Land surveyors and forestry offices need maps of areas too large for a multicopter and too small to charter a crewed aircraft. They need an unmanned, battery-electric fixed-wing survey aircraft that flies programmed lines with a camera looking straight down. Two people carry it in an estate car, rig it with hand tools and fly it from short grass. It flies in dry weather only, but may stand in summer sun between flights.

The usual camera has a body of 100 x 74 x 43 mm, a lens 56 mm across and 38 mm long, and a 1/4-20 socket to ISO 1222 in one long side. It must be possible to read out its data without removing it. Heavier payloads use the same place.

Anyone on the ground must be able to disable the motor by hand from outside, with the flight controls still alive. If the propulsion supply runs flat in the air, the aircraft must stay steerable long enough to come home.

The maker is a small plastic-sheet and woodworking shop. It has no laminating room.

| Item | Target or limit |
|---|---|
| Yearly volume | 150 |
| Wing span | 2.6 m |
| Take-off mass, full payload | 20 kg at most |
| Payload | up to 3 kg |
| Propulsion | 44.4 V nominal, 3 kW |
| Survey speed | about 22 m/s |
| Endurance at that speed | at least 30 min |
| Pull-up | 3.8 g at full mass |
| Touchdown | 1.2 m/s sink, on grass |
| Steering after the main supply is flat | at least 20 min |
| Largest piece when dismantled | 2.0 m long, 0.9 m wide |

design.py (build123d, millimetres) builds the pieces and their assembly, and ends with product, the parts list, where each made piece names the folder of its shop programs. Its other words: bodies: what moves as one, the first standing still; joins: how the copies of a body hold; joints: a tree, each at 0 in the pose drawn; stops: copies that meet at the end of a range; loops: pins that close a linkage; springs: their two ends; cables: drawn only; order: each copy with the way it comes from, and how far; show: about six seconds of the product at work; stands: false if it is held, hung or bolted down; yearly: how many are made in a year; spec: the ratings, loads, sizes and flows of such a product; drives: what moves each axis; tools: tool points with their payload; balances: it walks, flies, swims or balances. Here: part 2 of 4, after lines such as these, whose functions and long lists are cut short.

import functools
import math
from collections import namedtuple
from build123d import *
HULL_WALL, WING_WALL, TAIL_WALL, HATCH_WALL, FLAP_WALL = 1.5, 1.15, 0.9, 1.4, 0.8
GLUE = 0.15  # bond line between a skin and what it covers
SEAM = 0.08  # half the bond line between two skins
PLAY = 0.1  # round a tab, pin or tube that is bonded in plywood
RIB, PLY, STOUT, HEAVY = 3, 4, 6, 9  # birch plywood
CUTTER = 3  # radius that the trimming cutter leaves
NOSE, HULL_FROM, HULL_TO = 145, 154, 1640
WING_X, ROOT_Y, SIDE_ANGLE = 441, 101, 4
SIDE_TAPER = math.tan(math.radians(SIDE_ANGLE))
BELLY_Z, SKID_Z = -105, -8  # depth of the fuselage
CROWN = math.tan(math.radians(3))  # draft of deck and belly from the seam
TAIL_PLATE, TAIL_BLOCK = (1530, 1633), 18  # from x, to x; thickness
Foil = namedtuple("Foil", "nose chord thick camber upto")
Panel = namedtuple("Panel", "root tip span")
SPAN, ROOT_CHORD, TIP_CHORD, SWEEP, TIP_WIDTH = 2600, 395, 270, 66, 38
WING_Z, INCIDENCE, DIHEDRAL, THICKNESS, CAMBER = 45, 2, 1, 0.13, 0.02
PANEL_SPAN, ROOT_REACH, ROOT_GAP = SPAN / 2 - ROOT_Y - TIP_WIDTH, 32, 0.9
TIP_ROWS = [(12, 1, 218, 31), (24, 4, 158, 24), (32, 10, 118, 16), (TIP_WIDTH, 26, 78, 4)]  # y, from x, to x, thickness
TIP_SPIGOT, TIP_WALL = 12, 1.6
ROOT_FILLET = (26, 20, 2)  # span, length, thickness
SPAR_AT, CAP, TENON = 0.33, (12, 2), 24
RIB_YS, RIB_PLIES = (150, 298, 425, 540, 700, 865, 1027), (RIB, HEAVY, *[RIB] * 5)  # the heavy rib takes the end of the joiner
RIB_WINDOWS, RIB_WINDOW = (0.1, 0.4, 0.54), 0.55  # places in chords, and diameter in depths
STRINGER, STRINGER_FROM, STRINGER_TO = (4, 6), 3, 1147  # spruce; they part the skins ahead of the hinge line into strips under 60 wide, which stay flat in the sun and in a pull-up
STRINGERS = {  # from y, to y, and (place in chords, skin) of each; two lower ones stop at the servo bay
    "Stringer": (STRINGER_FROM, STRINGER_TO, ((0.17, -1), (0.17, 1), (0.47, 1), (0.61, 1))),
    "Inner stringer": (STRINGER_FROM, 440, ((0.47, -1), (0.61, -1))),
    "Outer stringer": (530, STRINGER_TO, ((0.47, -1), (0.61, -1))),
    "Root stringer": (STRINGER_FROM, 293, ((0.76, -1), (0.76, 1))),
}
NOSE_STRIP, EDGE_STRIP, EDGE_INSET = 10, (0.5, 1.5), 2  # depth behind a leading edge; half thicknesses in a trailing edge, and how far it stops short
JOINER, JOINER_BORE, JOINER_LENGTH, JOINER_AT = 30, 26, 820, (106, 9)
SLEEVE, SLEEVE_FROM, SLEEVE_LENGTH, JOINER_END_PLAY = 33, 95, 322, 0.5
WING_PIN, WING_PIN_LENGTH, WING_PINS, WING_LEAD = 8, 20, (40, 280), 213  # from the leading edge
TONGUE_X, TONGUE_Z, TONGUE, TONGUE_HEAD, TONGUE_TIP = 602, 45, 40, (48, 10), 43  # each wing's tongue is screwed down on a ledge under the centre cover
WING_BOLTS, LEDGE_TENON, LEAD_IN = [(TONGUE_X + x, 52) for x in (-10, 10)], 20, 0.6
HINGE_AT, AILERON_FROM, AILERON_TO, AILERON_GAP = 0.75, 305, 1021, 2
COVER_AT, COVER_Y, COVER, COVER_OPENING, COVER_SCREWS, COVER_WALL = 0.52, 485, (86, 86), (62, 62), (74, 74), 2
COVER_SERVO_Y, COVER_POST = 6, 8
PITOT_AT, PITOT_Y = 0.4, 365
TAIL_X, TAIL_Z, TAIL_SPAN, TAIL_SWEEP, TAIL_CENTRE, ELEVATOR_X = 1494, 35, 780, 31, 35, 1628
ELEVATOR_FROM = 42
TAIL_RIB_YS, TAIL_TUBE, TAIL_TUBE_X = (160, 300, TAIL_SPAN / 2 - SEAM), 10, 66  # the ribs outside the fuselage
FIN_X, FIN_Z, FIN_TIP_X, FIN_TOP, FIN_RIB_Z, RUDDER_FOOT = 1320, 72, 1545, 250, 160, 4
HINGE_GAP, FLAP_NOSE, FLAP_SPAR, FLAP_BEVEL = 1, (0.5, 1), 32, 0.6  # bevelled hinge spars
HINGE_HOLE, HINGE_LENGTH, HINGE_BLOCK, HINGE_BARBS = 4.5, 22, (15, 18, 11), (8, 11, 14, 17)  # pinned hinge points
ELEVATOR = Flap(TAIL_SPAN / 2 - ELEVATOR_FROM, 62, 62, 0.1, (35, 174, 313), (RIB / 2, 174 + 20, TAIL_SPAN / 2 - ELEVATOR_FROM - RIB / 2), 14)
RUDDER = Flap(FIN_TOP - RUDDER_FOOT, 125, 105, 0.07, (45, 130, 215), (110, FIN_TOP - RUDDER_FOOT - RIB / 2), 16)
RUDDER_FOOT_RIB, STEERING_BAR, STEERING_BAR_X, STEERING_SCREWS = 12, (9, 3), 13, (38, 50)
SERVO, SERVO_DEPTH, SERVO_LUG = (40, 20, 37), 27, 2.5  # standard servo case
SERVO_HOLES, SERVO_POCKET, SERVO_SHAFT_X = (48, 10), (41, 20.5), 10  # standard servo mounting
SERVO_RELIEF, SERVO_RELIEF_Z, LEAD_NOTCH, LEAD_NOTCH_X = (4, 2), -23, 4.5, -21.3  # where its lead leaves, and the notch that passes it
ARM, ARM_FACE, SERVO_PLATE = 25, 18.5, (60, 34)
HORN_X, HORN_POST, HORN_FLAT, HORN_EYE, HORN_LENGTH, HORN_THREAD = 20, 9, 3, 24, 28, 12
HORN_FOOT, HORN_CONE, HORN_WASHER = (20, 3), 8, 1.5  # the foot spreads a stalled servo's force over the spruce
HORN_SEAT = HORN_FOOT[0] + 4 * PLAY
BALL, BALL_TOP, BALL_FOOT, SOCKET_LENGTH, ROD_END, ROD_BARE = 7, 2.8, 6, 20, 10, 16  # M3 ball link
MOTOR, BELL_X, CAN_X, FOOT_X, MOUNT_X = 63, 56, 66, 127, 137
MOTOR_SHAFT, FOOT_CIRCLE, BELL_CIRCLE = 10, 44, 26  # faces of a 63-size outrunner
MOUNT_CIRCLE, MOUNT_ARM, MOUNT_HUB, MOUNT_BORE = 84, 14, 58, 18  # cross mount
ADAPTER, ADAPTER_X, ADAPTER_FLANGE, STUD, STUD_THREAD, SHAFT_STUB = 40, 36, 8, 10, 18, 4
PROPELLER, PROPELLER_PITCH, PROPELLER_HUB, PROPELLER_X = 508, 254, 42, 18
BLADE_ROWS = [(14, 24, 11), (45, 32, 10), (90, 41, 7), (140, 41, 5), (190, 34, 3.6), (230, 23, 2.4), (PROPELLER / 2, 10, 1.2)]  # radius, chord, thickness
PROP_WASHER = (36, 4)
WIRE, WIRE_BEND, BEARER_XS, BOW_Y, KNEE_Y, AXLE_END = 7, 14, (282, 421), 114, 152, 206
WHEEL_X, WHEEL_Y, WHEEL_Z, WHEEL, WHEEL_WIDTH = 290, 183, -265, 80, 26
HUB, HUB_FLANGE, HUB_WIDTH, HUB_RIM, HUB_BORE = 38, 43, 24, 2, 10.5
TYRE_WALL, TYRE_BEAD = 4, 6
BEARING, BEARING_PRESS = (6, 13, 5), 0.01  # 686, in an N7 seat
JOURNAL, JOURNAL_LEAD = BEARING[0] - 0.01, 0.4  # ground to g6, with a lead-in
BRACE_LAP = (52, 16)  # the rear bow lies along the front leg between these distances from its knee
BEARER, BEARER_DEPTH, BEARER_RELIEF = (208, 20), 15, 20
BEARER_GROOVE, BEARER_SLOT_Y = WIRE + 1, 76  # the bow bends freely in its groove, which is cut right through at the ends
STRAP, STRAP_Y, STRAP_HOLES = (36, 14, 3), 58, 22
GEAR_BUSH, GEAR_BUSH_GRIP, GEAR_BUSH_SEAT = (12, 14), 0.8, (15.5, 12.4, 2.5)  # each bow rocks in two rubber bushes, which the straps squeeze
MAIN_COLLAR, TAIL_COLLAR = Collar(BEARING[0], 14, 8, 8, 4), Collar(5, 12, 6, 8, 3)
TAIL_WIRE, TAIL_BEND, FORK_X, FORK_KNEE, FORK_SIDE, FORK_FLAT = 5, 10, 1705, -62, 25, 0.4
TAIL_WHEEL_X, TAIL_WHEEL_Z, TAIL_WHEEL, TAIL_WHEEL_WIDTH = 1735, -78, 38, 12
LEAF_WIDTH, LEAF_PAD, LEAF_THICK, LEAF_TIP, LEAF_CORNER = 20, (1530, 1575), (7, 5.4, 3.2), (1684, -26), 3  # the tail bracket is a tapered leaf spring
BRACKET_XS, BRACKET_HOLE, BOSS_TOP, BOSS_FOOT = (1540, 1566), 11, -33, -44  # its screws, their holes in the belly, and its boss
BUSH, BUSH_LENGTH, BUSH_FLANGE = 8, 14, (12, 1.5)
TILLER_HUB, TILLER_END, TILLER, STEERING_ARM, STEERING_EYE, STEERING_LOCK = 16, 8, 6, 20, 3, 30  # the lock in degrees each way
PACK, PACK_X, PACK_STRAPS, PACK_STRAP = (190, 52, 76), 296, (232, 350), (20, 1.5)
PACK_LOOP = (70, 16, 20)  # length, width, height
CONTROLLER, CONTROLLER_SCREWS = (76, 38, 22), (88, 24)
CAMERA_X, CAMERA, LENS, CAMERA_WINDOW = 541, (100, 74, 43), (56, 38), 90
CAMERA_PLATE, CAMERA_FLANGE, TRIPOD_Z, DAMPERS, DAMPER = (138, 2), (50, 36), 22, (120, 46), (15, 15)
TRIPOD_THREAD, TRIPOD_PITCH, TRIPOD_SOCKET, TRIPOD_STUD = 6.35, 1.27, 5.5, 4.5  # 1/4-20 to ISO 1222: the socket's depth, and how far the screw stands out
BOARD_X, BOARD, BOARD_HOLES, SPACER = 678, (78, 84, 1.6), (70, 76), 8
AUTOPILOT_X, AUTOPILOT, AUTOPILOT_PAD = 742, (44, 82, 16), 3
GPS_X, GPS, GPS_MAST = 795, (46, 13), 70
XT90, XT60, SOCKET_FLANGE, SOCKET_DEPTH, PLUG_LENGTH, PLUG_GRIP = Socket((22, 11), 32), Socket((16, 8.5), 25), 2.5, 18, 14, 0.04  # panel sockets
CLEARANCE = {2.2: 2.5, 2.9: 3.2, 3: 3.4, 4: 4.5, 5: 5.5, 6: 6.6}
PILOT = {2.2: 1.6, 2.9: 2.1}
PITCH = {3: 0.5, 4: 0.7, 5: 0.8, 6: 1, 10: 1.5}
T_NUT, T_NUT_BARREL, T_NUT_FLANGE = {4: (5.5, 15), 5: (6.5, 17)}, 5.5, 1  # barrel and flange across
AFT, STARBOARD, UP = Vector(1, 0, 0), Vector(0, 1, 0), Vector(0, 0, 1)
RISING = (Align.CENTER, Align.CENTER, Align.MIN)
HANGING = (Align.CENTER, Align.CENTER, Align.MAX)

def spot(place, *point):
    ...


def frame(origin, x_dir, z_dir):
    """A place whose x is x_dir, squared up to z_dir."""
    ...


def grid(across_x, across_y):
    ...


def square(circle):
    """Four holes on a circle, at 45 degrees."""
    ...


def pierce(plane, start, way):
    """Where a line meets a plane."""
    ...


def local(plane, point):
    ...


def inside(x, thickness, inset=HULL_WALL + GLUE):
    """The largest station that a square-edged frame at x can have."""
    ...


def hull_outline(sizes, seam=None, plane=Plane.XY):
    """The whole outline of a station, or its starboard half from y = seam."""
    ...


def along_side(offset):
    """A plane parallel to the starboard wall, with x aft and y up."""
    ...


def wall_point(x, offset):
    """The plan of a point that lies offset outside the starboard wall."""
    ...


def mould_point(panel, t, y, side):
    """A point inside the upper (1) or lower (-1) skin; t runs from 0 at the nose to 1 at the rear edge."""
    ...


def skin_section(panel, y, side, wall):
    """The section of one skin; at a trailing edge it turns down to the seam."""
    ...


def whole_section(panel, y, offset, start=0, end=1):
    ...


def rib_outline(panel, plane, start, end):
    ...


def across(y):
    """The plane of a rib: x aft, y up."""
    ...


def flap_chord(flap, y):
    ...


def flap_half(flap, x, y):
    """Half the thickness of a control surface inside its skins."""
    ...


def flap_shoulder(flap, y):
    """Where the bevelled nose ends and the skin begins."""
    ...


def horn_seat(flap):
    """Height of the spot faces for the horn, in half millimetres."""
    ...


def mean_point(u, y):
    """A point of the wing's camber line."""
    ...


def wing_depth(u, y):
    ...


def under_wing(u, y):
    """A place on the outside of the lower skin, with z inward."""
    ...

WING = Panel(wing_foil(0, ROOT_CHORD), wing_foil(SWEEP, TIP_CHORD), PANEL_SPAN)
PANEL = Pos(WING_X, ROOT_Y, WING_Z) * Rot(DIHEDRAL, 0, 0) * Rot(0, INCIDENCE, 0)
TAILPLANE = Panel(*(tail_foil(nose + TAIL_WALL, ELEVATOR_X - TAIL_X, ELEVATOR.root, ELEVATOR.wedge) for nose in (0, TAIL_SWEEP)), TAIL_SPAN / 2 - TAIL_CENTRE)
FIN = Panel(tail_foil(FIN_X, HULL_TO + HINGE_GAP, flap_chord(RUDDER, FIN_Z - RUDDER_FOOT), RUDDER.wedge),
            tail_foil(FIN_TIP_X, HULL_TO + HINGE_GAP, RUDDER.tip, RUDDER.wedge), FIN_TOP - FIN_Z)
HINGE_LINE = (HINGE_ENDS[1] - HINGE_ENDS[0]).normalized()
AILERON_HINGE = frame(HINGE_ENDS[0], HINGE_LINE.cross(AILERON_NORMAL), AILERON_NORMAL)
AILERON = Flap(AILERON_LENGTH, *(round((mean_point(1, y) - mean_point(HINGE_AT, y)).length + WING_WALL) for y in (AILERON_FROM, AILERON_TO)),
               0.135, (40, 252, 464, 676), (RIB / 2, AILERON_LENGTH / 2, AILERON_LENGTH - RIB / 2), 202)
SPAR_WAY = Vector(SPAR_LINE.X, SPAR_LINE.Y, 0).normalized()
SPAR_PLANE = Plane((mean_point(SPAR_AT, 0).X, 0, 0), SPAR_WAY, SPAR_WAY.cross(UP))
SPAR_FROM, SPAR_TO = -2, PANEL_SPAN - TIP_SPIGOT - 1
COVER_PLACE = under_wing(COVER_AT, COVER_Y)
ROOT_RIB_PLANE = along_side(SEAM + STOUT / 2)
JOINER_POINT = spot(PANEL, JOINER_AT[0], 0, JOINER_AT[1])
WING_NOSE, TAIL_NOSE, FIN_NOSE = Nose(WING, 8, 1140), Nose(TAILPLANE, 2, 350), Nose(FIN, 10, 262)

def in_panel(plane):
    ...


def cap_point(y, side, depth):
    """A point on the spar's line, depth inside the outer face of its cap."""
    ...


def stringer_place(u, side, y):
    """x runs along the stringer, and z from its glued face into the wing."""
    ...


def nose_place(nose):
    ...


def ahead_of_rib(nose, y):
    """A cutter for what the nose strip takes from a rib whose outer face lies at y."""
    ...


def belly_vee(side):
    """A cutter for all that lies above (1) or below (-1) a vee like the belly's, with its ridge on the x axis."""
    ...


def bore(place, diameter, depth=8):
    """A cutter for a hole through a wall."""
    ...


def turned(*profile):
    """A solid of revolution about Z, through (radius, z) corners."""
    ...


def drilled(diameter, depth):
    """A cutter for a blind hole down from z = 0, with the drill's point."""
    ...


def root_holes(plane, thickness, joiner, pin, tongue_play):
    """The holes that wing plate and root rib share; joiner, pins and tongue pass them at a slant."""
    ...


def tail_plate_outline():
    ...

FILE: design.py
def make_tail_plate():
    """Holds the nuts of the tail wheel's leaf; it lies solid on the belly, between the doublers"""
    with BuildPart() as plate:
        extrude(tail_plate_outline(), amount=TAIL_BLOCK, dir=UP)
        add(belly_vee(-1), mode=Mode.SUBTRACT)
        add([bore(Pos(x, 0), T_NUT[5][0], TAIL_BLOCK + 1) for x in BRACKET_XS], mode=Mode.SUBTRACT)
    return plate.part


def make_fin_post():
    """Closes fuselage and fin, and carries the rudder hinges"""
    foot, top = (-mould_point(FIN, 1, y, -1).Z - GLUE for y in (-12, FIN.span))
    with BuildPart() as post:
        with BuildSketch():
            add(hull_outline(inside(HULL_TO - STOUT / 2, STOUT)))
            Polygon((-foot, FIN_Z - 12), (foot, FIN_Z - 12), (top, FIN_TOP), (-top, FIN_TOP), align=None)
            with Locations(*[(0, RUDDER_FOOT + y) for y in RUDDER.hinges]):
                Circle(HINGE_HOLE / 2, mode=Mode.SUBTRACT)
        extrude(amount=STOUT / 2, both=True)
    return post.part


def make_fin_rib(top):
    """A rib whose upper face lies at the height top"""
    with BuildPart() as rib:
        with BuildSketch():
            add(rib_outline(FIN, across(top - FIN_Z), 0.08, 1))
            if top < FIN_TOP:
                add(ahead_of_rib(FIN_NOSE, top - FIN_Z), mode=Mode.SUBTRACT)
            with Locations((HULL_TO - STOUT, 0)):
                Rectangle(20, 60, align=(Align.MIN, Align.CENTER), mode=Mode.SUBTRACT)
        extrude(amount=RIB / 2, both=True)
    return rib.part


# ---------------------------------------------------------------- wing


def root_line():
    """The plan of a skin's root edge: a plane through it, with z outboard."""
    wall = in_panel(along_side(ROOT_GAP))
    ends = [pierce(wall, Vector(x, 0, 0), STARBOARD) for x in (0, ROOT_CHORD)]
    return Plane(ends[0], ends[1] - ends[0], UP.cross(ends[1] - ends[0]))


def aileron_bay():
    """The plan of the cut-out for the aileron; it is open to the rear."""
    origin = spot(AILERON_HINGE, -HINGE_GAP, -AILERON_GAP, 0)
    with BuildSketch(Plane(frame((origin.X, origin.Y, 0), HINGE_LINE.cross(UP), UP))) as bay:
        RectangleRounded(AILERON.root + 20, AILERON.length + 2 * AILERON_GAP, CUTTER, align=Align.MIN)
    return bay.sketch


def cover_opening():
    with BuildSketch() as opening:
        with Locations((COVER_PLACE.position.X, COVER_Y)):
            RectangleRounded(*COVER_OPENING, CUTTER)
    return opening.sketch


def lower_skin_holes(hand):
    """(place with z outward, diameter), as on the starboard side."""
    holes = [(COVER_PLACE * Pos(x, y) * Rot(180, 0, 0), CLEARANCE[2.2]) for x, y in grid(*COVER_SCREWS)]
    return holes + ([(under_wing(PITOT_AT, PITOT_Y) * Rot(180, 0, 0), 6)] if hand > 0 else [])


def make_wing_skin(side, hand):
    with BuildPart() as skin:
        loft([skin_section(WING, y, side, WING_WALL) for y in (-ROOT_REACH, PANEL_SPAN - SEAM)], ruled=True)
        split(bisect_by=root_line(), keep=Keep.TOP)
        extrude(aileron_bay(), amount=50, both=True, mode=Mode.SUBTRACT)
        if side < 0:  # servo bay
            extrude(cover_opening(), amount=-50, mode=Mode.SUBTRACT)
            add([bore(place, diameter, 4) for place, diameter in lower_skin_holes(hand)], mode=Mode.SUBTRACT)
        if hand < 0:
            mirror(about=Plane.XZ, mode=Mode.REPLACE)
    return skin.part


def tip_section(y, front, rear, thick, offset):
    foil = Foil(SWEEP + front + WING_WALL, rear - front - 2 * WING_WALL, thick, CAMBER * (rear - front), 1)
    return whole_section(Panel(foil, foil, 1), PANEL_SPAN + y, offset).moved(Pos(0, 0, y / 12))


def make_wing_tip(hand):
    """A hollow cap on a spigot, where the skins would run on round the tip"""
    room = [whole_section(WING, PANEL_SPAN + y, -GLUE - TIP_WALL, 0.12, 0.88) for y in (-TIP_SPIGOT - 1, 1)]
    foil = Foil(SWEEP + 7, 160, 21, CAMBER * 170, 1)
    room.append(whole_section(Panel(foil, foil, 1), PANEL_SPAN + 20, 0, 0.12, 0.88).moved(Pos(0, 0, 1.5)))
    with BuildPart() as tip:
        loft([whole_section(WING, PANEL_SPAN, WING_WALL), *(tip_section(*row, WING_WALL) for row in TIP_ROWS)])
        loft([whole_section(WING, PANEL_SPAN + y, -GLUE, 0.05, 0.94) for y in (-TIP_SPIGOT, 0)], ruled=True)
        loft(room, ruled=True, mode=Mode.SUBTRACT)
        if hand < 0:
            mirror(about=Plane.XZ, mode=Mode.REPLACE)
    return tip.part


def make_root_rib():
    """Closes the wing, and holds sleeve, spar tenon, pins and tongue"""
    plane = in_panel(ROOT_RIB_PLANE)
    with BuildPart() as rib:
        with BuildSketch():
            add(rib_outline(WING, in_panel(ROOT_RIB_PLANE.offset(-STOUT / 2)), 0.08, 0.95))
            add(root_holes(ROOT_RIB_PLANE, STOUT, SLEEVE + 2 * PLAY, WING_PIN + PLAY, 2 * PLAY), mode=Mode.SUBTRACT)
            with Locations(Location(local(plane, pierce(plane, mean_point(SPAR_AT, 0), SPAR_WAY)), -INCIDENCE)):
                Rectangle(PLY + STOUT * SIDE_TAPER + 2 * PLAY, TENON + 4 * PLAY, mode=Mode.SUBTRACT)
        extrude(amount=STOUT / 2, both=True)
    return rib.part


def make_wing_tongue():
    """Its head lies behind the root rib; two screws from above hold it, and with it the wing, in the fuselage"""
    rib, (head, deep) = SEAM + STOUT + PLAY / 2, TONGUE_HEAD
    flanks = [[(TONGUE_X + hand * TONGUE / 2, TONGUE_TIP), *(wall_point(TONGUE_X + hand * width / 2, out) for width, out in ((TONGUE, rib), (head, rib), (head, rib + deep)))]
              for hand in (1, -1)]
    with BuildPart() as tongue:
        with BuildSketch() as outline:
            Polygon(*flanks[0], *flanks[1][::-1], align=None)
            chamfer(outline.vertices().group_by(Axis.Y)[0], 3)
            with Locations(*WING_BOLTS):
                Circle(CLEARANCE[5] / 2, mode=Mode.SUBTRACT)
        extrude(amount=STOUT / 2, both=True)
    return tongue.part


def make_wing_rib(number):
    """Half-lapped over the spar web, and notched for its caps and the stringers"""
    y, thickness = RIB_YS[number - 1], RIB_PLIES[number - 1]
    middle = mean_point(SPAR_AT, y)
    stringers = [Plane(stringer_place(u, side, y)) for start, end, rows in STRINGERS.values() if start < y < end for u, side in rows]
    sleeved = ROOT_Y + y < SLEEVE_FROM + SLEEVE_LENGTH
    with BuildPart() as rib:
        with BuildSketch():
            add(rib_outline(WING, across(y + thickness / 2), 0.06, 0.96))
            add(ahead_of_rib(WING_NOSE, y + thickness / 2), mode=Mode.SUBTRACT)
            if AILERON_FROM < y < AILERON_TO:
                rear_spar = Plane(AILERON_HINGE * Pos(-HINGE_GAP - STOUT - PLAY, 0, 0) * Rot(0, 90, 0))
                split(bisect_by=Plane(local(across(y), pierce(rear_spar, mean_point(HINGE_AT, y), AFT)), z_dir=local(across(0), rear_spar.z_dir)), keep=Keep.BOTTOM)
            with Locations((middle.X, middle.Z)):
                Rectangle(PLY + 3 * PLAY, 50, align=(Align.CENTER, Align.MAX), mode=Mode.SUBTRACT)
            with Locations(*[(middle.X, cap_point(y, side, CAP[1] + PLAY - 5).Z) for side in (1, -1)]):
                Rectangle(CAP[0] + 4 * PLAY, 10, mode=Mode.SUBTRACT)
            for seat in stringers:
                with Locations(Location(local(across(y), seat.origin), math.degrees(math.atan2(seat.z_dir.Z, seat.z_dir.X)))):
                    Rectangle(2 * (STRINGER[1] + PLAY), STRINGER[0] + thickness * abs(seat.x_dir.X) + 2 * PLAY, mode=Mode.SUBTRACT)
            for u in RIB_WINDOWS:
                with Locations(local(across(y), mean_point(u, y))):
                    Circle(round(RIB_WINDOW * wing_depth(u, y)) / 2, mode=Mode.SUBTRACT)
            if sleeved:
                plane = Plane(PANEL * across(y).location)
                with Locations(local(plane, pierce(plane, JOINER_POINT, STARBOARD))):
                    Circle(SLEEVE / 2 + PLAY, mode=Mode.SUBTRACT)
        extrude(amount=thickness / 2, both=True)
    return rib.part


def make_spar_web():
    """Half-lapped with the ribs and tenoned into the root rib, between the caps"""
    corners = [cap_point(y, side, CAP[1] + PLAY / 2) for y, side in ((SPAR_FROM, -1), (SPAR_TO, -1), (SPAR_TO, 1), (SPAR_FROM, 1))]
    with BuildPart() as web:
        with BuildSketch():
            Polygon(*[local(SPAR_PLANE, corner) for corner in corners], align=None)
            with Locations((SPAR_FROM, mean_point(SPAR_AT, 0).Z)):
                Rectangle(2 * STOUT, TENON)
            for y, thickness in zip(RIB_YS, RIB_PLIES):
                with Locations(local(SPAR_PLANE, mean_point(SPAR_AT, y) - UP * PLAY)):
                    Rectangle(thickness + 3 * PLAY, 50, align=(Align.CENTER, Align.MIN), mode=Mode.SUBTRACT)
        extrude(amount=PLY / 2, both=True)
    return web.part


def make_spar_cap():
    """Pultruded carbon strip"""
    with BuildPart() as cap:
        Box(SPAR_TO - SPAR_FROM, *CAP, align=(Align.MIN, Align.CENTER, Align.CENTER))
    return cap.part


def make_stringer(name):
    """Bonded to a skin and into the notches of the ribs"""
    start, end, _ = STRINGERS[name]
    with BuildPart() as stringer:
        Box(end - start, *STRINGER, align=(Align.MIN, Align.CENTER, Align.MIN))
    return stringer.part


def nose_plane(nose, y):
    """A section of a nose strip, in its panel."""
    return Plane(nose_place(nose) * across(y).location)


def make_nose_strip(nose, hand=1):
    """Both skins of a leading edge are bonded over it"""
    with BuildPart() as strip:
        loft([across(y) * rib_outline(nose.panel, nose_plane(nose, y), 0, 0.5) for y in (0, nose.length)], ruled=True)
        split(bisect_by=Plane.YZ.offset(NOSE_STRIP), keep=Keep.BOTTOM)
        if hand < 0:
            mirror(about=Plane.XZ, mode=Mode.REPLACE)
    return strip.part


def edge_section(wedge):
    """Corners (x, z) of a trailing edge strip; its faces would meet at x = 0."""
    return [(-half / wedge, side * half) for side in (1, -1) for half in EDGE_STRIP[::side]]


def make_edge_strip(wedge, length):
    """Both skins of a trailing edge are bonded to it"""
    with BuildPart() as strip:
        with BuildSketch(across(length)):
            Polygon(*edge_section(wedge), align=None)
        extrude(amount=length)
    return strip.part


def make_joiner():
    outer, inner = JOINER / 2, JOINER_BORE / 2
    return turned((inner, 0), (outer - 1, 0), (outer, 2), (outer, JOINER_LENGTH - 2), (outer - 1, JOINER_LENGTH), (inner, JOINER_LENGTH))


def make_joiner_sleeve():
    outer, inner = SLEEVE / 2, JOINER / 2 + PLAY
    return turned((inner + LEAD_IN, 0), (outer, 0), (outer, SLEEVE_LENGTH), (inner, SLEEVE_LENGTH), (inner, 2 * LEAD_IN))


def make_sleeve_plug():
    """Keeps the joiner centred"""
    with BuildPart() as plug:
        with BuildSketch():
            Circle(JOINER / 2)
        extrude(amount=PLY / 2, both=True)
    return plug.part


def make_rear_spar():
    """Closes the aileron bay and carries the hinges, with x along their line"""
    ends = [(y, wing_depth(HINGE_AT, AILERON_FROM + y) / 2 + 0.06) for y in (-AILERON_GAP, AILERON.length + 2 * AILERON_GAP)]
    with BuildPart() as spar:
        with BuildSketch():
            Polygon(*[(y, -half) for y, half in ends], *ends[::-1], align=None)
            with Locations(*[(y, 0) for y in AILERON.hinges]):
                Circle(HINGE_HOLE / 2, mode=Mode.SUBTRACT)
        extrude(amount=STOUT / 2, both=True)
    return spar.part


def make_servo_frame():
    """Takes the screws of the servo cover"""
    with BuildPart() as ring:
        with BuildSketch():
            RectangleRounded(*COVER, 6)
            RectangleRounded(*COVER_OPENING, CUTTER, mode=Mode.SUBTRACT)
            with Locations(*grid(*COVER_SCREWS)):
                Circle(PILOT[2.2] / 2, mode=Mode.SUBTRACT)
        extrude(amount=STOUT / 2, both=True)
    return ring.part


COVER_SERVO = frame((0, COVER_SERVO_Y, SERVO[1] / 2 + 0.2), AFT, STARBOARD)


def make_servo_cover(hand):
    """The lid of the servo bay, with two posts for the servo's lugs"""
    with BuildPart() as cover:
        with BuildSketch():
            RectangleRounded(*COVER, 6)
            with Locations(*grid(*COVER_SCREWS)):
                Circle(CLEARANCE[2.2] / 2, mode=Mode.SUBTRACT)
            with Locations((SERVO_SHAFT_X, COVER_SERVO_Y + ARM_FACE - 2)):
                SlotOverall(38, 7, mode=Mode.SUBTRACT)
        extrude(amount=-COVER_WALL)
        with Locations(*[(x * (SERVO_POCKET[0] + COVER_POST) / 2, COVER_SERVO_Y, 0) for x in (-1, 1)]):
            Box(COVER_POST, COVER_POST, SERVO[1] + 1, align=(Align.CENTER, Align.MAX, Align.MIN))
        add([bore(COVER_SERVO * Pos(x, y), PILOT[2.2], COVER_POST + 1) for x, y in grid(*SERVO_HOLES)], mode=Mode.SUBTRACT)
        if hand < 0:
            mirror(about=Plane.XZ, mode=Mode.REPLACE)
    return cover.part


TRAILING_EDGE = [spot(PANEL, *(mean_point(1, y) + AFT * (WING_WALL + 0.4))) for y in (0, PANEL_SPAN)]
FILLET_PLACE = frame(pierce(along_side(SEAM), TRAILING_EDGE[0], TRAILING_EDGE[1] - TRAILING_EDGE[0]), (1, -SIDE_TAPER, 0), UP)


def make_root_fillet():
    """Blends the trailing edge into the fuselage wall. Its front edge runs with the joiner, so that the wing slides past it"""
    span, length, thick = ROOT_FILLET
    end = Vector(local(Plane(FILLET_PLACE), FILLET_PLACE.position + STARBOARD * span))
    with BuildPart() as blend:
        with BuildSketch():
            with BuildLine():
                Polyline(end + (1.5, 0), end, (0, 0), (length, 0), (length, 1.5))
                RadiusArc((length, 1.5), end + (1.5, 0), 1.5 * span)
            make_face()
        extrude(amount=thick / 2, both=True)
    return blend.part


# ---------------------------------------------------------------- tailplane and control surfaces


def tail_sections(section):
    """A section at each tip and at each end of the parallel centre."""
    return [section(y).moved(Pos(0, hand * (TAIL_CENTRE + y) - y, 0)) for hand, y in ((-1, TAILPLANE.span), (-1, 0), (1, 0), (1, TAILPLANE.span))]


def make_tailplane_skin():
    """The upper and the lower skin are one shape."""
    with BuildPart() as skin:
        loft(tail_sections(lambda y: skin_section(TAILPLANE, y, 1, TAIL_WALL)), ruled=True)
    return skin.part


TAIL_SPAR_X = ELEVATOR_X - TAIL_X - HINGE_GAP - STOUT / 2


def tail_rib_outline(y, short=0):
    """From the nose to the spar, or so far short of it."""
    with BuildSketch() as outline:
        add(rib_outline(TAILPLANE, across(y), 0.08, 1))
        with Locations((TAIL_SPAR_X - STOUT / 2 - short, 0)):
            Rectangle(20, 40, align=(Align.MIN, Align.CENTER), mode=Mode.SUBTRACT)
    return outline.sketch


def make_tail_root_rib():
    """Lies in line with the fuselage wall and its doubler, and hands them the load of tube and spar"""
    slant = HEAVY * SIDE_TAPER + PLAY
    with BuildPart() as rib:
        with BuildSketch():
            add(tail_rib_outline(0, PLAY))
            Rectangle(NOSE_STRIP, 40, mode=Mode.SUBTRACT)
            with Locations((TAIL_TUBE_X * math.hypot(1, SIDE_TAPER), 0)):
                SlotOverall(TAIL_TUBE + PLAY + slant, TAIL_TUBE + PLAY, mode=Mode.SUBTRACT)
        extrude(amount=HEAVY / 2, both=True)
    return rib.part


def make_tail_rib(number):
    """The ribs inside the tip are threaded on the carbon tube"""
    y = TAIL_RIB_YS[number - 2] - TAIL_CENTRE
    with BuildPart() as rib:
        with BuildSketch():
            add(tail_rib_outline(y))
            if number <= len(TAIL_RIB_YS):
                add(ahead_of_rib(TAIL_NOSE, y), mode=Mode.SUBTRACT)
                with Locations((TAIL_TUBE_X, 0)):
                    Circle((TAIL_TUBE + PLAY) / 2, mode=Mode.SUBTRACT)
        extrude(amount=RIB / 2, both=True)
    return rib.part


def make_tail_spar():
    """Closes the tailplane and carries the elevator hinges"""
    with BuildPart() as spar:
        with BuildSketch():
            Rectangle(2 * TAIL_RIB_YS[-1], 2 * flap_half(ELEVATOR, 0, 0))
            with Locations(*[(hand * (ELEVATOR_FROM + y), 0) for y in ELEVATOR.hinges for hand in (1, -1)]):
                Circle(HINGE_HOLE / 2, mode=Mode.SUBTRACT)
        extrude(amount=STOUT / 2, both=True)
    return spar.part


def spar_corners(flap, y):
    """The upper half of a hinge spar's section: nose, shoulder, back."""
    return [FLAP_NOSE, *((x, flap_half(flap, x, y)) for x in (flap_shoulder(flap, y), FLAP_SPAR))]


def make_flap_spar(flap):
    """The bevelled leading edge of a control surface; the hinge line is its y axis."""
    with BuildPart() as spar:
        for y in (0, flap.length):
            with BuildSketch(across(y)):
                Polygon(*[(x, -z) for x, z in spar_corners(flap, y)], *spar_corners(flap, y)[::-1], align=None)
        loft(ruled=True)
        add([bore(Pos(0, y, 0) * Rot(0, 90, 0), HINGE_HOLE, FLAP_SPAR + 1) for y in flap.hinges], mode=Mode.SUBTRACT)
        add(bore(Pos(HORN_X, flap.horn, 0), CLEARANCE[4], 20), mode=Mode.SUBTRACT)
        add([bore(Pos(HORN_X, flap.horn, side * (horn_seat(flap) + 5)), HORN_SEAT, 5) for side in (1, -1)], mode=Mode.SUBTRACT)
    return spar.part


def flap_skin_plane(flap):
    """The middle plane of the upper skin."""
    normal = Vector(flap.wedge, (flap.root - flap.tip) * flap.wedge / flap.length, 1).normalized()
    return Plane(frame(Vector(flap.root, 0, 0) + normal * (SEAM + FLAP_WALL / 2), AFT, normal))


def make_flap_skin(flap):
    plane = flap_skin_plane(flap)
    corners = [(flap_shoulder(flap, 0), 0), (flap.root, 0), (flap.tip, flap.length), (flap_shoulder(flap, flap.length), flap.length)]
    with BuildPart() as skin:
        with BuildSketch():
            Polygon(*[local(plane, Vector(x, y, flap_half(flap, x, y))) for x, y in corners], align=None)
            with Locations(local(plane, pierce(plane, Vector(HORN_X, flap.horn, 0), UP))):
                Circle(HORN_SEAT / 2, mode=Mode.SUBTRACT)
        extrude(amount=FLAP_WALL / 2, both=True)
    return skin.part


def flap_rib_outline(flap, y):
    edge = [(x, flap_half(flap, x, y)) for x in (FLAP_SPAR, flap_chord(flap, y) - EDGE_STRIP[1] / flap.wedge - 2 * PLAY)]
    with BuildSketch() as outline:
        Polygon(*[(x, -z) for x, z in edge], *edge[::-1], align=None)
    return outline.sketch


def make_flap_rib(flap, number):
    """Fills the wedge between two skins"""
    with BuildPart() as rib:
        extrude(flap_rib_outline(flap, flap.ribs[number - 1] + RIB / 2), amount=RIB / 2, both=True)
    return rib.part


def flap_edge_length(flap):
    return flap.length - 2 * EDGE_INSET


def make_flap_edge(flap):
    return make_edge_strip(flap.wedge, flap_edge_length(flap))


def make_rudder_foot():
    """The rudder's lowest rib, which takes the screws of the steering bar"""
    with BuildPart() as rib:
        extrude(flap_rib_outline(RUDDER, RUDDER_FOOT_RIB), amount=RUDDER_FOOT_RIB / 2, both=True)
        add([bore(Pos(x, 0), PILOT[2.9]) for x in STEERING_SCREWS], mode=Mode.SUBTRACT)
    return rib.part


def make_steering_bar():
    """Under the rudder; the steering springs hook into its eyes"""
    width, thick = STEERING_BAR
    with BuildPart() as bar:
        with BuildSketch():
            with Locations((STEERING_BAR_X, 0)):
                SlotCenterToCenter(2 * STEERING_ARM, width, rotation=90)
            SlotArc(Edge.make_line((STEERING_BAR_X, 0), (STEERING_SCREWS[1], 0)), width + 1)
            with Locations(*[(STEERING_BAR_X, hand * STEERING_ARM) for hand in (1, -1)]):
                Circle(STEERING_EYE / 2, mode=Mode.SUBTRACT)
            with Locations(*[(x, 0) for x in STEERING_SCREWS]):
                Circle(CLEARANCE[2.9] / 2, mode=Mode.SUBTRACT)
        extrude(amount=thick / 2, both=True)
    return bar.part


def make_hinge_block():
    """Behind a fixed spar, so that a hinge point is bonded over its whole shank"""
    with BuildPart() as block:
        Box(*HINGE_BLOCK, align=(Align.MAX, Align.CENTER, Align.CENTER))
        add(bore(Rot(0, 90, 0), HINGE_HOLE, HINGE_BLOCK[0] + 1), mode=Mode.SUBTRACT)
    return block.part


def barbed_shank(way):
    """Corners (x, radius) of a hinge point's shank from its first barb to its tip; the glue fills the grooves."""
    radius = HINGE_HOLE / 2 - 0.05
    barbs = [corner for x in HINGE_BARBS for corner in ((x, radius), (x + 1.2, radius - 0.5), (x + 1.2, radius))]
    return [(way * x, r) for x, r in (*barbs, (HINGE_LENGTH - 2, radius), (HINGE_LENGTH, 1), (HINGE_LENGTH, 0))]


def make_hinge_fork():
    """The fixed half of a pinned hinge point, with its pin along y."""
    radius = HINGE_HOLE / 2 - 0.05
    with BuildPart() as fork:
        with BuildSketch():
            with BuildLine():
                Polyline((0, radius), *barbed_shank(-1), (radius, 0))
                RadiusArc((radius, 0), (0, radius), -radius)
            make_face()
        revolve(axis=Axis.X)
        Box(5.6, 1.7, 6, mode=Mode.SUBTRACT)
        Cylinder(0.6, 2, rotation=(90, 0, 0))
    return fork.part


def make_hinge_tongue():
    radius = HINGE_HOLE / 2 - 0.05
    with BuildPart() as tongue:
        with BuildSketch():
            Polygon((2.6, 0), *barbed_shank(1)[::-1], (2.6, radius), align=None)
        revolve(axis=Axis.X)
        with BuildSketch(Plane.XZ):
            SlotArc(Edge.make_line((0, 0), (3, 0)), 3.6)
            Circle(0.63, mode=Mode.SUBTRACT)
        extrude(amount=0.8, both=True)
    return tongue.part


# ---------------------------------------------------------------- servos and linkages


def make_servo():
    """z = 0 is the underside of the lugs."""
    with BuildPart() as case:
        with BuildSketch(Plane.XY.offset(-SERVO_DEPTH)):
            RectangleRounded(*SERVO[:2], 2)
        extrude(amount=SERVO[2])
        with BuildSketch():
            RectangleRounded(SERVO_HOLES[0] + 6, SERVO[1] - 2, 2)
            with Locations(*grid(*SERVO_HOLES)):
                Circle(CLEARANCE[2.2] / 2, mode=Mode.SUBTRACT)
        extrude(amount=SERVO_LUG)
        with Locations((SERVO_SHAFT_X, 0, 4)):
            Cylinder(7, 8.9, align=RISING)
            Cylinder(3.03, 9, align=RISING, mode=Mode.SUBTRACT)
        with Locations(Pos(-SERVO[0] / 2, 0, SERVO_RELIEF_Z) * Rot(0, -90, 0)):
            Cylinder(SERVO_RELIEF[0] / 2, SERVO_RELIEF[1], align=RISING)
    return case.part


def make_servo_arm():
    """The servo's 25-tooth output shaft with its aluminium arm, tapped M3."""
    with BuildPart() as arm:
        add(turned((0, 4.1), (3, 4.1), (3, 13), (5.5, 13), (5.5, ARM_FACE), (2.7, ARM_FACE), (2.4, ARM_FACE + 1.4), (0, ARM_FACE + 1.4)))
        with BuildSketch(Plane.XY.offset(ARM_FACE)):
            SlotArc(Edge.make_line((0, 0), (ARM, 0)), 8)
            with Locations((ARM, 0)):
                Circle(1.5, mode=Mode.SUBTRACT)
        extrude(amount=-3.5)
    return arm.part


def make_link_ball():
    with BuildPart() as ball:
        Sphere(BALL / 2)
        split(bisect_by=Plane.XY.offset(BALL_TOP), keep=Keep.BOTTOM)
        add(turned((0, -2), (1.9, -2), (2.7, -BALL_FOOT), (0, -BALL_FOOT)))
        Cylinder(1.55, 4 * BALL_FOOT, mode=Mode.SUBTRACT)
    return ball.part


def make_link_socket():
    with BuildPart() as socket:
        Cylinder(5, 3.6)
        with BuildSketch():
            Polygon((4, 0), (7, 0), (7, 1.5), (SOCKET_LENGTH, 1.5), (SOCKET_LENGTH, 2.8), (8, 2.8), (4, 1.7), align=None)
        revolve(axis=Axis.X)
        Sphere(BALL / 2 + 0.04, mode=Mode.SUBTRACT)
    return socket.part


def make_horn():
    """A post on a wide foot, bonded and bolted through the spar, and cross-tapped for the ball link."""
    foot, post = HORN_FOOT[0] / 2, HORN_POST / 2
    with BuildPart() as horn:
        add(turned((0, 0), (foot, 0), (foot, HORN_FOOT[1]), (post, HORN_CONE), (post, HORN_LENGTH - 0.5), (post - 0.5, HORN_LENGTH), (0, HORN_LENGTH)))
        with Locations((HORN_FLAT, 0, 2 * HORN_EYE - HORN_LENGTH)):
            Box(HORN_POST, HORN_POST, HORN_LENGTH, align=(Align.MIN, Align.CENTER, Align.MIN), mode=Mode.SUBTRACT)
        Cylinder(2, HORN_THREAD, align=RISING, mode=Mode.SUBTRACT)
        add(drilled(4 - PITCH[4], HORN_THREAD + 3).moved(Rot(180, 0, 0)), mode=Mode.SUBTRACT)
        add(bore(Pos(0, 0, HORN_EYE) * Rot(0, 90, 0), 3), mode=Mode.SUBTRACT)
    return horn.part


def make_horn_washer():
    with BuildPart() as washer:
        with BuildSketch():
            Circle(HORN_FOOT[0] / 2)
            Circle(CLEARANCE[4] / 2, mode=Mode.SUBTRACT)
        extrude(amount=HORN_WASHER / 2, both=True)
    return washer.part

# ---------------------------------------------------------------- propeller drive (z runs aft from the stud's tip)


def make_motor_stator():
    """The foot with its bearing tube and wound core."""
    with BuildPart() as stator:
        bearing = MOTOR_SHAFT / 2 + 0.03
        add(turned((bearing, CAN_X + 0.1), (12, CAN_X + 0.1), (12, CAN_X + 4), (26.5, CAN_X + 4), (26.5, FOOT_X - 6), (12, FOOT_X - 6), (12, FOOT_X),
                   (MOTOR / 2, FOOT_X), (MOTOR / 2, FOOT_X + 4), (MOUNT_HUB / 2, MOUNT_X), (bearing, MOUNT_X)))
        with Locations(*[(x, y, MOUNT_X) for x, y in square(FOOT_CIRCLE)]):
            Cylinder(2, 9, align=HANGING, mode=Mode.SUBTRACT)
    return stator.part


def make_motor_can():
    """The steel can with its magnets."""
    with BuildPart() as can:
        add(turned((27, CAN_X), (MOTOR / 2, CAN_X), (MOTOR / 2, FOOT_X - 1), (27, FOOT_X - 1)))
    return can.part


def make_motor_bell():
    """The front bell with the shaft and its rear collar."""
    shaft = MOTOR_SHAFT / 2
    with BuildPart() as bell:
        add(turned((0, BELL_X - SHAFT_STUB), (shaft - 0.01, BELL_X - SHAFT_STUB), (shaft - 0.01, BELL_X), (MOTOR / 2 - 6, BELL_X), (MOTOR / 2, CAN_X - 5), (MOTOR / 2, CAN_X),
                   (shaft, CAN_X), (shaft, MOUNT_X + 0.1), (7.5, MOUNT_X + 0.1), (7.5, MOUNT_X + 5), (0, MOUNT_X + 5)))
        with Locations(*[(x, y, BELL_X) for x, y in square(BELL_CIRCLE)]):
            Cylinder(2, 9, align=RISING, mode=Mode.SUBTRACT)
        with Locations((0, 0, BELL_X)), PolarLocations(23, 8):
            Cylinder(2.5, 12, align=RISING, mode=Mode.SUBTRACT)  # cooling holes
    return bell.part


MOUNT = NOSE - MOUNT_X
COUNTERSINK = 2.24 * 4  # ISO 10642 M4


def mount_outline():
    with BuildSketch() as outline:
        Circle(MOUNT_HUB / 2)
        for angle in (45, -45):
            SlotCenterToCenter(MOUNT_CIRCLE, MOUNT_ARM, rotation=angle)
        fillet([v for v in outline.vertices() if math.hypot(v.X, v.Y) < MOUNT_HUB / 2 + 1 and abs(v.Y) > 1], 6)
    return outline.sketch


def make_motor_mount():
    """z = 0 lies on the firewall."""
    with BuildPart() as mount:
        extrude(mount_outline(), amount=-MOUNT)
        Hole(MOUNT_BORE / 2)
        with Locations(*square(MOUNT_CIRCLE)):
            Hole(CLEARANCE[5] / 2)
        with Locations(*square(FOOT_CIRCLE)):
            CounterSinkHole(CLEARANCE[4] / 2, COUNTERSINK / 2, counter_sink_angle=90)
    return mount.part


def make_prop_adapter():
    """Centred on the motor shaft's stub; its M10 stud carries the propeller."""
    stud, body = STUD / 2, ADAPTER / 2
    with BuildPart() as adapter:
        add(turned((0, 0), (stud - 1, 0), (stud, 1), (stud, ADAPTER_X), (body - 0.5, ADAPTER_X), (body, ADAPTER_X + 0.5), (body, BELL_X - 0.5), (body - 0.5, BELL_X), (0, BELL_X)))
        with Locations((0, 0, BELL_X)):
            Cylinder(MOTOR_SHAFT / 2, SHAFT_STUB + 1, align=HANGING, mode=Mode.SUBTRACT)
        with Locations(*[Pos(x, y, ADAPTER_X) * Rot(180, 0, 0) for x, y in square(BELL_CIRCLE)]):
            CounterBoreHole(CLEARANCE[4] / 2, 4, BELL_X - ADAPTER_X - ADAPTER_FLANGE)
    return adapter.part


def make_prop_washer():
    outside, thick = PROP_WASHER[0] / 2, PROP_WASHER[1]
    with BuildPart() as washer:
        add(turned((STUD / 2 + 0.1, 0), (outside - 2, 0), (outside, 2), (outside, thick), (STUD / 2 + 0.1, thick)))
    return washer.part


def make_propeller():
    """Two blades along x, about the middle of the hub; it pulls toward -z when it turns clockwise as seen from behind."""
    thick = ADAPTER_X - PROPELLER_X
    sections = []
    for radius, chord, depth in BLADE_ROWS:
        foil = Foil(-0.45 * chord, chord, depth, depth / 4, 1)
        angle = min(math.degrees(math.atan(PROPELLER_PITCH / (2 * math.pi * radius))), 0.6 * radius)
        sections.append(whole_section(Panel(foil, foil, 1), radius, 0, 0, 0.98).moved(Rot(0, 0, 90) * Rot(0, 180 + angle, 0)))
    with BuildPart() as propeller:
        blade = loft(sections)
        add(blade.rotate(Axis.Z, 180))
        Cylinder(PROPELLER_HUB / 2, thick)
        Cylinder(STUD / 2 + 0.05, thick, mode=Mode.SUBTRACT)
    return propeller.part


# ---------------------------------------------------------------- undercarriage

BEARER_Z = BELLY_Z - PLAY / 2 - BEARER_DEPTH
GROOVE_DEPTH = GEAR_BUSH[0] - GEAR_BUSH_GRIP
WIRE_Z = BEARER_Z + GROOVE_DEPTH / 2
LEG = Vector(BEARER_XS[0], BOW_Y, WIRE_Z), Vector(WHEEL_X, KNEE_Y, WHEEL_Z)
LEG_WAY = (LEG[0] - LEG[1]).normalized()
BEHIND_LEG = (AFT - LEG_WAY * AFT.dot(LEG_WAY)).normalized()


def whole_bow(*starboard):
    return [*starboard, *(Vector(p.X, -p.Y, p.Z) for p in starboard[::-1])]


FRONT_BOW = whole_bow(Vector(WHEEL_X, AXLE_END, WHEEL_Z), *LEG[::-1])
REAR_BOW = whole_bow(*(LEG[1] + LEG_WAY * along + BEHIND_LEG * (WIRE + 0.05) for along in BRACE_LAP[::-1]), Vector(BEARER_XS[1], BOW_Y, WIRE_Z))
BRACKET_Z = SKID_Z - PLAY / 2
SHOULDER_Y = WHEEL_Y - HUB_WIDTH / 2
FORK_TOP = BOSS_FOOT + BUSH_LENGTH + PLAY + TILLER
TAIL_AXLE_END = TAIL_WHEEL_WIDTH / 2 + TAIL_COLLAR.length + 2
TAIL_FORK = [Vector(FORK_X, 0, FORK_TOP), *(Vector(FORK_X, y, FORK_KNEE) for y in (0, FORK_SIDE)), *(Vector(TAIL_WHEEL_X, y, TAIL_WHEEL_Z) for y in (FORK_SIDE, -TAIL_AXLE_END))]


def make_bent_wire(corners, diameter, radius):
    edges, start = [], corners[0]
    for before, corner, after in zip(corners, corners[1:], corners[2:]):
        come, go = (corner - before).normalized(), (after - corner).normalized()
        reach = radius * math.tan(math.radians(come.get_angle(go)) / 2)
        edges += [Edge.make_line(start, corner - come * reach), Edge.make_tangent_arc(corner - come * reach, come, corner + go * reach)]
        start = corner + go * reach
    with BuildPart() as wire:
        with BuildSketch(Plane(corners[0], z_dir=corners[1] - corners[0])):
            Circle(diameter / 2)
        sweep(path=Wire([*edges, Edge.make_line(start, corners[-1])]))
    return wire.part


def make_front_bow():
    """Its ends are ground for the wheel bearings, which stop on the shoulders"""
    ground = turned((JOURNAL / 2, SHOULDER_Y), (JOURNAL / 2, AXLE_END - JOURNAL_LEAD), (JOURNAL / 2 - JOURNAL_LEAD, AXLE_END), (WIRE, AXLE_END), (WIRE, SHOULDER_Y))
    with BuildPart() as bow:
        add(make_bent_wire(FRONT_BOW, WIRE, WIRE_BEND))
        add([ground.moved(frame((WHEEL_X, 0, WHEEL_Z), AFT, STARBOARD * hand)) for hand in (1, -1)], mode=Mode.SUBTRACT)
    return bow.part


def make_tail_fork():
    """The tiller's set screw bears on the flat at its top."""
    with BuildPart() as fork:
        add(make_bent_wire(TAIL_FORK, TAIL_WIRE, TAIL_BEND))
        with Locations((FORK_X + TAIL_WIRE / 2 - FORK_FLAT, 0, FORK_TOP - TILLER)):
            Box(TAIL_WIRE, TAIL_WIRE, 2 * TILLER, align=(Align.MIN, Align.CENTER, Align.MIN), mode=Mode.SUBTRACT)
    return fork.part


def make_binding():
    """Copper wire, wound round both bows and soldered"""
    with BuildPart() as binding:
        with BuildSketch():
            SlotCenterToCenter(WIRE + 0.05, WIRE + 1.7)
            SlotCenterToCenter(WIRE + 0.05, WIRE + 0.1, mode=Mode.SUBTRACT)
        extrude(amount=BRACE_LAP[0] - BRACE_LAP[1] - 10)
    return binding.part


def bearer_outline():
    with BuildSketch() as outline:
        RectangleRounded(*BEARER, 4)
        with Locations((STRAP_Y, 0), (-STRAP_Y, 0)):
            RectangleRounded(STRAP[1] + 2, STRAP[0] + 2, 3)
        fillet([v for v in outline.vertices() if abs(abs(v.Y) - BEARER[1] / 2) < 0.01 and abs(abs(v.X) - STRAP_Y) < STRAP[1]], 5)
    return outline.sketch


BEARER_HOLES = grid(2 * STRAP_Y, STRAP_HOLES)


def bearer_cuts():
    """The plans of the groove with the seats of its bushes, and of the slots at its ends."""
    with BuildSketch() as groove:
        Rectangle(2 * BEARER[0], BEARER_GROOVE)
        with GridLocations(2 * STRAP_Y, 0, 2, 1):
            RectangleRounded(*GEAR_BUSH_SEAT)
    with BuildSketch() as slots, GridLocations(BEARER[0], 0, 2, 1):
        SlotOverall(BEARER[0] - 2 * BEARER_SLOT_Y, BEARER_GROOVE)
    return groove.sketch, slots.sketch


def make_bearer():
    """x runs across the belly; z = 0 is the underside, with the groove for a bow."""
    half, relief = BEARER[0] / 2 + 1, BEARER_RELIEF / 2
    with BuildPart() as bearer:
        extrude(bearer_outline(), amount=2 * BEARER_DEPTH)
        with BuildSketch(Plane.XZ):
            Polygon((0, BEARER_DEPTH - 0.5), (relief, BEARER_DEPTH - 0.5), *((x, BEARER_DEPTH + x * CROWN) for x in (relief, half)), (half, 30), (0, 30), align=None)
            mirror(about=Plane.YZ)
        extrude(amount=30, both=True, mode=Mode.SUBTRACT)
        for plan, depth in zip(bearer_cuts(), (GROOVE_DEPTH, 2 * BEARER_DEPTH)):
            extrude(plan, amount=depth, dir=UP, mode=Mode.SUBTRACT)
        add([bore(Pos(x, y), CLEARANCE[5], 30) for x, y in BEARER_HOLES], mode=Mode.SUBTRACT)
    return bearer.part


def make_gear_strap():
    """Squeezes a bow's bush into its seat in the bearer"""
    with BuildPart() as strap:
        with BuildSketch():
            SlotOverall(*STRAP[:2])
            with GridLocations(STRAP_HOLES, 0, 2, 1):
                Circle(CLEARANCE[5] / 2, mode=Mode.SUBTRACT)
        extrude(amount=STRAP[2] / 2, both=True)
    return strap.part


def make_gear_bush():
    inner, outer, half = WIRE / 2 + 0.02, GEAR_BUSH[0] / 2, GEAR_BUSH[1] / 2
    return turned((inner, -half), (outer - 1, -half), (outer, 1 - half), (outer, half - 1), (outer - 1, half), (inner, half))


def make_wheel_hub():
    """A spool for the tyre, with a bearing seat in each face."""
    face, seat = HUB_WIDTH / 2, (BEARING[1] - BEARING_PRESS) / 2
    half = [(HUB_BORE / 2, face - BEARING[2]), (seat, face - BEARING[2]), (seat, face - 0.3), (seat + 0.3, face), (HUB_FLANGE / 2 - 0.5, face), (HUB_FLANGE / 2, face - 0.5),
            (HUB_FLANGE / 2, face - HUB_RIM), (HUB / 2, face - HUB_RIM)]
    with BuildPart() as hub:
        add(turned(*half, *[(r, -z) for r, z in half[::-1]]))
    return hub.part


def make_tyre():
    """Hollow; its beads are bonded to the hub against the flanges, and shut the air in."""
    wall, face = HUB_FLANGE / 2 + 0.5, HUB_WIDTH / 2 - HUB_RIM - PLAY / 2
    with BuildPart() as tyre:
        with BuildSketch(Plane.XZ) as section:
            with Locations((wall, 0)):
                Rectangle(WHEEL / 2 - wall, WHEEL_WIDTH, align=(Align.MIN, Align.CENTER))
            fillet(section.vertices().group_by(Axis.X)[-1], 12)
            with Locations((HUB / 2 + PLAY / 2, 0)):
                Rectangle(5, 2 * face, align=(Align.MIN, Align.CENTER))
                Rectangle(10, 2 * (face - TYRE_BEAD), align=(Align.MIN, Align.CENTER), mode=Mode.SUBTRACT)
            with Locations((wall + TYRE_WALL - 1, 0)):
                RectangleRounded(WHEEL / 2 - wall - 2 * TYRE_WALL + 1, WHEEL_WIDTH - 2 * TYRE_WALL, 5, align=(Align.MIN, Align.CENTER), mode=Mode.SUBTRACT)
        revolve(axis=Axis.Z)
    return tyre.part


def make_collar(collar):
    """Its nose, at z = 0, bears on an inner ring or a hub."""
    inner, outer = collar.bore / 2 + 0.05, collar.outside / 2
    with BuildPart() as ring:
        add(turned((inner, 0), (collar.nose / 2, 0), (collar.nose / 2, 0.5), (outer - 0.3, 0.5), (outer, 0.8), (outer, collar.length), (inner, collar.length)))
        add(bore(Pos(outer, 0, collar_screw(collar)) * Rot(0, 90, 0), collar.thread, outer), mode=Mode.SUBTRACT)
    return ring.part


def collar_screw(collar):
    return (collar.length + 0.5) / 2


LOCK_X = FORK_X - (TILLER_END + LEAF_WIDTH * math.sin(math.radians(STEERING_LOCK))) / 2 / math.cos(math.radians(STEERING_LOCK))  # the step that stops the tiller


def leaf_profile():
    """The tail bracket as seen from the side: pad, tapered leaf, step and boss."""
    (front, root), (pad, thick, thin), (tip, low) = LEAF_PAD, LEAF_THICK, LEAF_TIP
    top, rear = BRACKET_Z + LEAF_WIDTH / 2 * CROWN, FORK_X + LEAF_WIDTH / 2
    under = [(tip, low - thin), (root + pad, top + (low - top) * pad / (tip - root) - thick)]
    with BuildSketch() as profile:
        Polygon((front, top), (front, BRACKET_Z - pad), (root - 2, BRACKET_Z - pad), *under[::-1], (LOCK_X, BOSS_FOOT), (rear, BOSS_FOOT), (rear, BOSS_TOP),
                (LOCK_X, BOSS_TOP), (LOCK_X, low), (tip, low), (root, top), align=None)
        for corner, radius in (((LOCK_X, BOSS_TOP), LEAF_CORNER), (under[0], 3 * LEAF_CORNER), (under[1], 10 * LEAF_CORNER)):
            fillet(profile.vertices().sort_by_distance((*corner, 0))[0], radius)
    return profile.sketch


def make_tail_bracket():
    """A leaf spring of 8 N/mm; the vee of its pad lies on the belly, and its boss carries the tail wheel's bush"""
    with BuildPart() as bracket:
        extrude(Plane.XZ * leaf_profile(), amount=LEAF_WIDTH / 2, both=True)
        add(belly_vee(1).moved(Pos(0, 0, BRACKET_Z)), mode=Mode.SUBTRACT)
        add([bore(Pos(x, 0, BRACKET_Z), CLEARANCE[5], LEAF_THICK[0] + 1) for x in BRACKET_XS], mode=Mode.SUBTRACT)
        add(bore(Pos(FORK_X, 0, BOSS_FOOT), BUSH, BUSH_LENGTH), mode=Mode.SUBTRACT)
    return bracket.part


BUSH_PRESS, BUSH_BORE = 0.045, TAIL_WIRE + 0.1


def make_tail_bush():
    """Pressed into the bracket from below; its flange takes the tail's weight"""
    body, flange, inner = (BUSH + BUSH_PRESS) / 2, BUSH_FLANGE[0] / 2, BUSH_BORE / 2
    with BuildPart() as bush:
        add(turned((inner, -BUSH_FLANGE[1]), (flange, -BUSH_FLANGE[1]), (flange, 0), (body, 0), (body, BUSH_LENGTH - 0.4), (body - 0.4, BUSH_LENGTH), (inner, BUSH_LENGTH)))
    return bush.part


def make_tiller():
    """The steering springs hook into its eyes; at full lock an arm meets the bracket's step"""
    with BuildPart() as tiller:
        with BuildSketch():
            Circle(TILLER_HUB / 2)
            SlotCenterToCenter(2 * STEERING_ARM, TILLER_END, rotation=90)
            with GridLocations(0, 2 * STEERING_ARM, 1, 2):
                Circle(STEERING_EYE / 2, mode=Mode.SUBTRACT)
            Circle(BUSH_BORE / 2, mode=Mode.SUBTRACT)
        extrude(amount=TILLER / 2, both=True)
        add(bore(Pos(TILLER_HUB / 2, 0, 0) * Rot(0, 90, 0), 3, TILLER_HUB / 2), mode=Mode.SUBTRACT)
    return tiller.part


def spring_ends(hand):
    """The eye of the steering bar, and that of the tiller."""
    return (Vector(HULL_TO + HINGE_GAP + STEERING_BAR_X, hand * STEERING_ARM, RUDDER_FOOT - STEERING_BAR[1] / 2), Vector(FORK_X, hand * STEERING_ARM, FORK_TOP - TILLER / 2))


SPRING_FITTED = round((spring_ends(1)[1] - spring_ends(1)[0]).length, 1)


def make_tail_wheel():
    with BuildPart() as wheel:
        Cylinder(TAIL_WHEEL / 2, TAIL_WHEEL_WIDTH)
        fillet(wheel.edges().filter_by(GeomType.CIRCLE), TAIL_WHEEL_WIDTH / 2 - 0.5)
        Cylinder(BUSH_BORE / 2, TAIL_WHEEL_WIDTH, mode=Mode.SUBTRACT)
    return wheel.part


# ---------------------------------------------------------------- equipment


def make_box(length, width, height, radius=2):
    """A pack or a cased unit, standing on z = 0."""
    with BuildPart() as box:
        with BuildSketch():
            RectangleRounded(length, width, radius)
        extrude(amount=height)
    return box.part


def make_flight_pack():
    """A webbing loop on top lifts it out."""
    length, width, height = PACK_LOOP
    with BuildPart() as pack:
        add(make_box(*PACK))
        with BuildSketch(Plane.XZ), Locations((0, PACK[2])):
            RectangleRounded(length, 2 * height, height - 2)
            RectangleRounded(length - 3, 2 * height - 3, height - 3.5, mode=Mode.SUBTRACT)
        extrude(amount=width / 2, both=True)
    return pack.part


def make_strap(span, height):
    """Goes over a pack and under the tray; z = 0 is the tray's upper face."""
    width, thick = PACK_STRAP
    with BuildPart() as strap:
        with BuildSketch(Plane.YZ), Locations((0, (height - PLY) / 2)):
            RectangleRounded(span + 2 * thick, height + PLY + 2 * thick, thick)
            Rectangle(span, height + PLY, mode=Mode.SUBTRACT)
        extrude(amount=width / 2, both=True)
    return strap.part


def make_controller():
    width, height, depth = CONTROLLER
    with BuildPart() as controller:
        with BuildSketch():
            RectangleRounded(CONTROLLER_SCREWS[0] + 10, height, 3)
            with Locations(*grid(*CONTROLLER_SCREWS)):
                Circle(CLEARANCE[2.9] / 2, mode=Mode.SUBTRACT)
        extrude(amount=2)
        Box(width, height, depth, align=RISING)
        with Locations((0, 0, depth)), GridLocations(6, 0, 11, 1):
            Box(3.5, height, 6, align=HANGING, mode=Mode.SUBTRACT)
    return controller.part


def make_camera():
    """Looks down; z = 0 is the front of its body."""
    with BuildPart() as camera:
        Box(*CAMERA, align=RISING)
        fillet(camera.edges(), 3)
        add(turned((0, 0), (LENS[0] / 2, 0), (LENS[0] / 2, -LENS[1]), (LENS[0] / 2 - 5, -LENS[1]), (LENS[0] / 2 - 10, 4 - LENS[1]), (0, 4 - LENS[1])))
        add(bore(Pos(0, CAMERA[1] / 2, TRIPOD_Z) * Rot(90, 0, 0), TRIPOD_THREAD, TRIPOD_SOCKET), mode=Mode.SUBTRACT)  # 1/4-20 tripod socket
        with BuildSketch(Plane.XY.offset(CAMERA[2])), Locations((-CAMERA[0] / 3, 0)):
            SlotOverall(8.4, 2.6, rotation=90)  # USB-C socket: the survey is read out from above, with the camera in place
        extrude(amount=-6, mode=Mode.SUBTRACT)
    return camera.part


CAMERA_PLATE_EDGES = -CAMERA[1] / 2 - 4, CAMERA[1] / 2 - CAMERA_PLATE[1]  # the free edge, and where the bend begins
LENS_HOLE = LENS[0] + 1


def make_camera_plate():
    """z = 0 is the upper face; the flange meets the camera's tripod socket."""
    length, thick = CAMERA_PLATE
    near, far = CAMERA_PLATE_EDGES
    with BuildPart() as plate:
        with BuildSketch():
            with Locations((0, (near + far) / 2)):
                RectangleRounded(length, far - near, 5)
            Circle(LENS_HOLE / 2, mode=Mode.SUBTRACT)
            with Locations(*grid(*DAMPERS)):
                Circle(CLEARANCE[4] / 2, mode=Mode.SUBTRACT)
        extrude(amount=-thick)
        with BuildSketch(Plane.YZ), Locations((far, thick)):
            Circle(2 * thick)
            Circle(thick, mode=Mode.SUBTRACT)
            Rectangle(2 * thick, 2 * thick, align=(Align.MIN, Align.MAX), mode=Mode.INTERSECT)
            with Locations((thick, 0)):
                Rectangle(thick, CAMERA_FLANGE[1] - thick, align=Align.MIN)
        extrude(amount=CAMERA_FLANGE[0] / 2, both=True)
        add(bore(Pos(0, CAMERA[1] / 2, TRIPOD_Z) * Rot(90, 0, 0), CLEARANCE[6]), mode=Mode.SUBTRACT)
    return plate.part


def make_damper():
    """A gel bobbin with an M4 stud below and an M4 thread above; on four the camera rings at 30 Hz, a third of the propeller's speed in the cruise."""
    radius, height = DAMPER[0] / 2, DAMPER[1]
    with BuildPart() as damper:
        add(turned((0, -8), (2, -8), (2, 0), (radius, 0), (radius, height), (2, height), (2, height - 7), (0, height - 7)))
    return damper.part


def make_board():
    with BuildPart() as board:
        with BuildSketch():
            RectangleRounded(*BOARD[:2], 3)
            with Locations(*grid(*BOARD_HOLES)):
                Circle(1.6, mode=Mode.SUBTRACT)
        extrude(amount=BOARD[2])
    return board.part


def make_autopilot_pad():
    with BuildPart() as pad:
        with BuildSketch():
            RectangleRounded(AUTOPILOT[0] - 4, AUTOPILOT[1] - 4, 4)
        extrude(amount=AUTOPILOT_PAD / 2, both=True)
    return pad.part


def make_gps():
    """A satellite receiver with compass, on its mast."""
    radius, height = GPS[0] / 2, GPS[1]
    with BuildPart() as gps:
        add(turned((0, 0), (14, 0), (14, 3), (3, 8), (3, GPS_MAST), (radius, GPS_MAST), (radius, GPS_MAST + height - 4), (radius - 5, GPS_MAST + height), (0, GPS_MAST + height)))
    return gps.part


def make_antenna():
    with BuildPart() as antenna:
        add(turned((0, -8), (3.2, -8), (3.2, 0), (6, 0), (6, 2), (4, 4), (3, 16), (0, 17)))
    return antenna.part


def make_pitot():
    """The probe points forward under its mast, which holds the pressure sensor."""
    with BuildPart() as pitot:
        with BuildSketch():
            RectangleRounded(36, 18, 5)
        extrude(amount=-2)
        with BuildSketch():
            SlotOverall(22, 8)
        extrude(amount=-34)
        with Locations(Pos(0, 0, -30) * Rot(0, -90, 0)):
            Cylinder(3, 90, align=RISING)
    return pitot.part


def make_socket(kind):
    """A keyed panel socket; z = 0 is the face of the panel."""
    with BuildPart() as socket:
        with BuildSketch():
            RectangleRounded(kind.screws + 9, kind.body[1] + 6, 4)
            with GridLocations(kind.screws, 0, 2, 1):
                Circle(CLEARANCE[3] / 2, mode=Mode.SUBTRACT)
        extrude(amount=SOCKET_FLANGE)
        with BuildSketch():
            RectangleRounded(*kind.body, 2)
        extrude(amount=-SOCKET_DEPTH)
        with BuildSketch(Plane.XY.offset(SOCKET_FLANGE)):
            RectangleRounded(kind.body[0] - 3, kind.body[1] - 3, 1)
        extrude(amount=-10, mode=Mode.SUBTRACT)
    return socket.part


def make_plug(kind):
    with BuildPart() as plug:
        with BuildSketch(Plane.XY.offset(SOCKET_FLANGE)):
            RectangleRounded(kind.body[0] - 3, kind.body[1] - 3 + PLUG_GRIP, 1)
        extrude(amount=-9.5)
        with BuildSketch(Plane.XY.offset(SOCKET_FLANGE)):
            RectangleRounded(*kind.body, 2)
        extrude(amount=PLUG_LENGTH)
    return plug.part
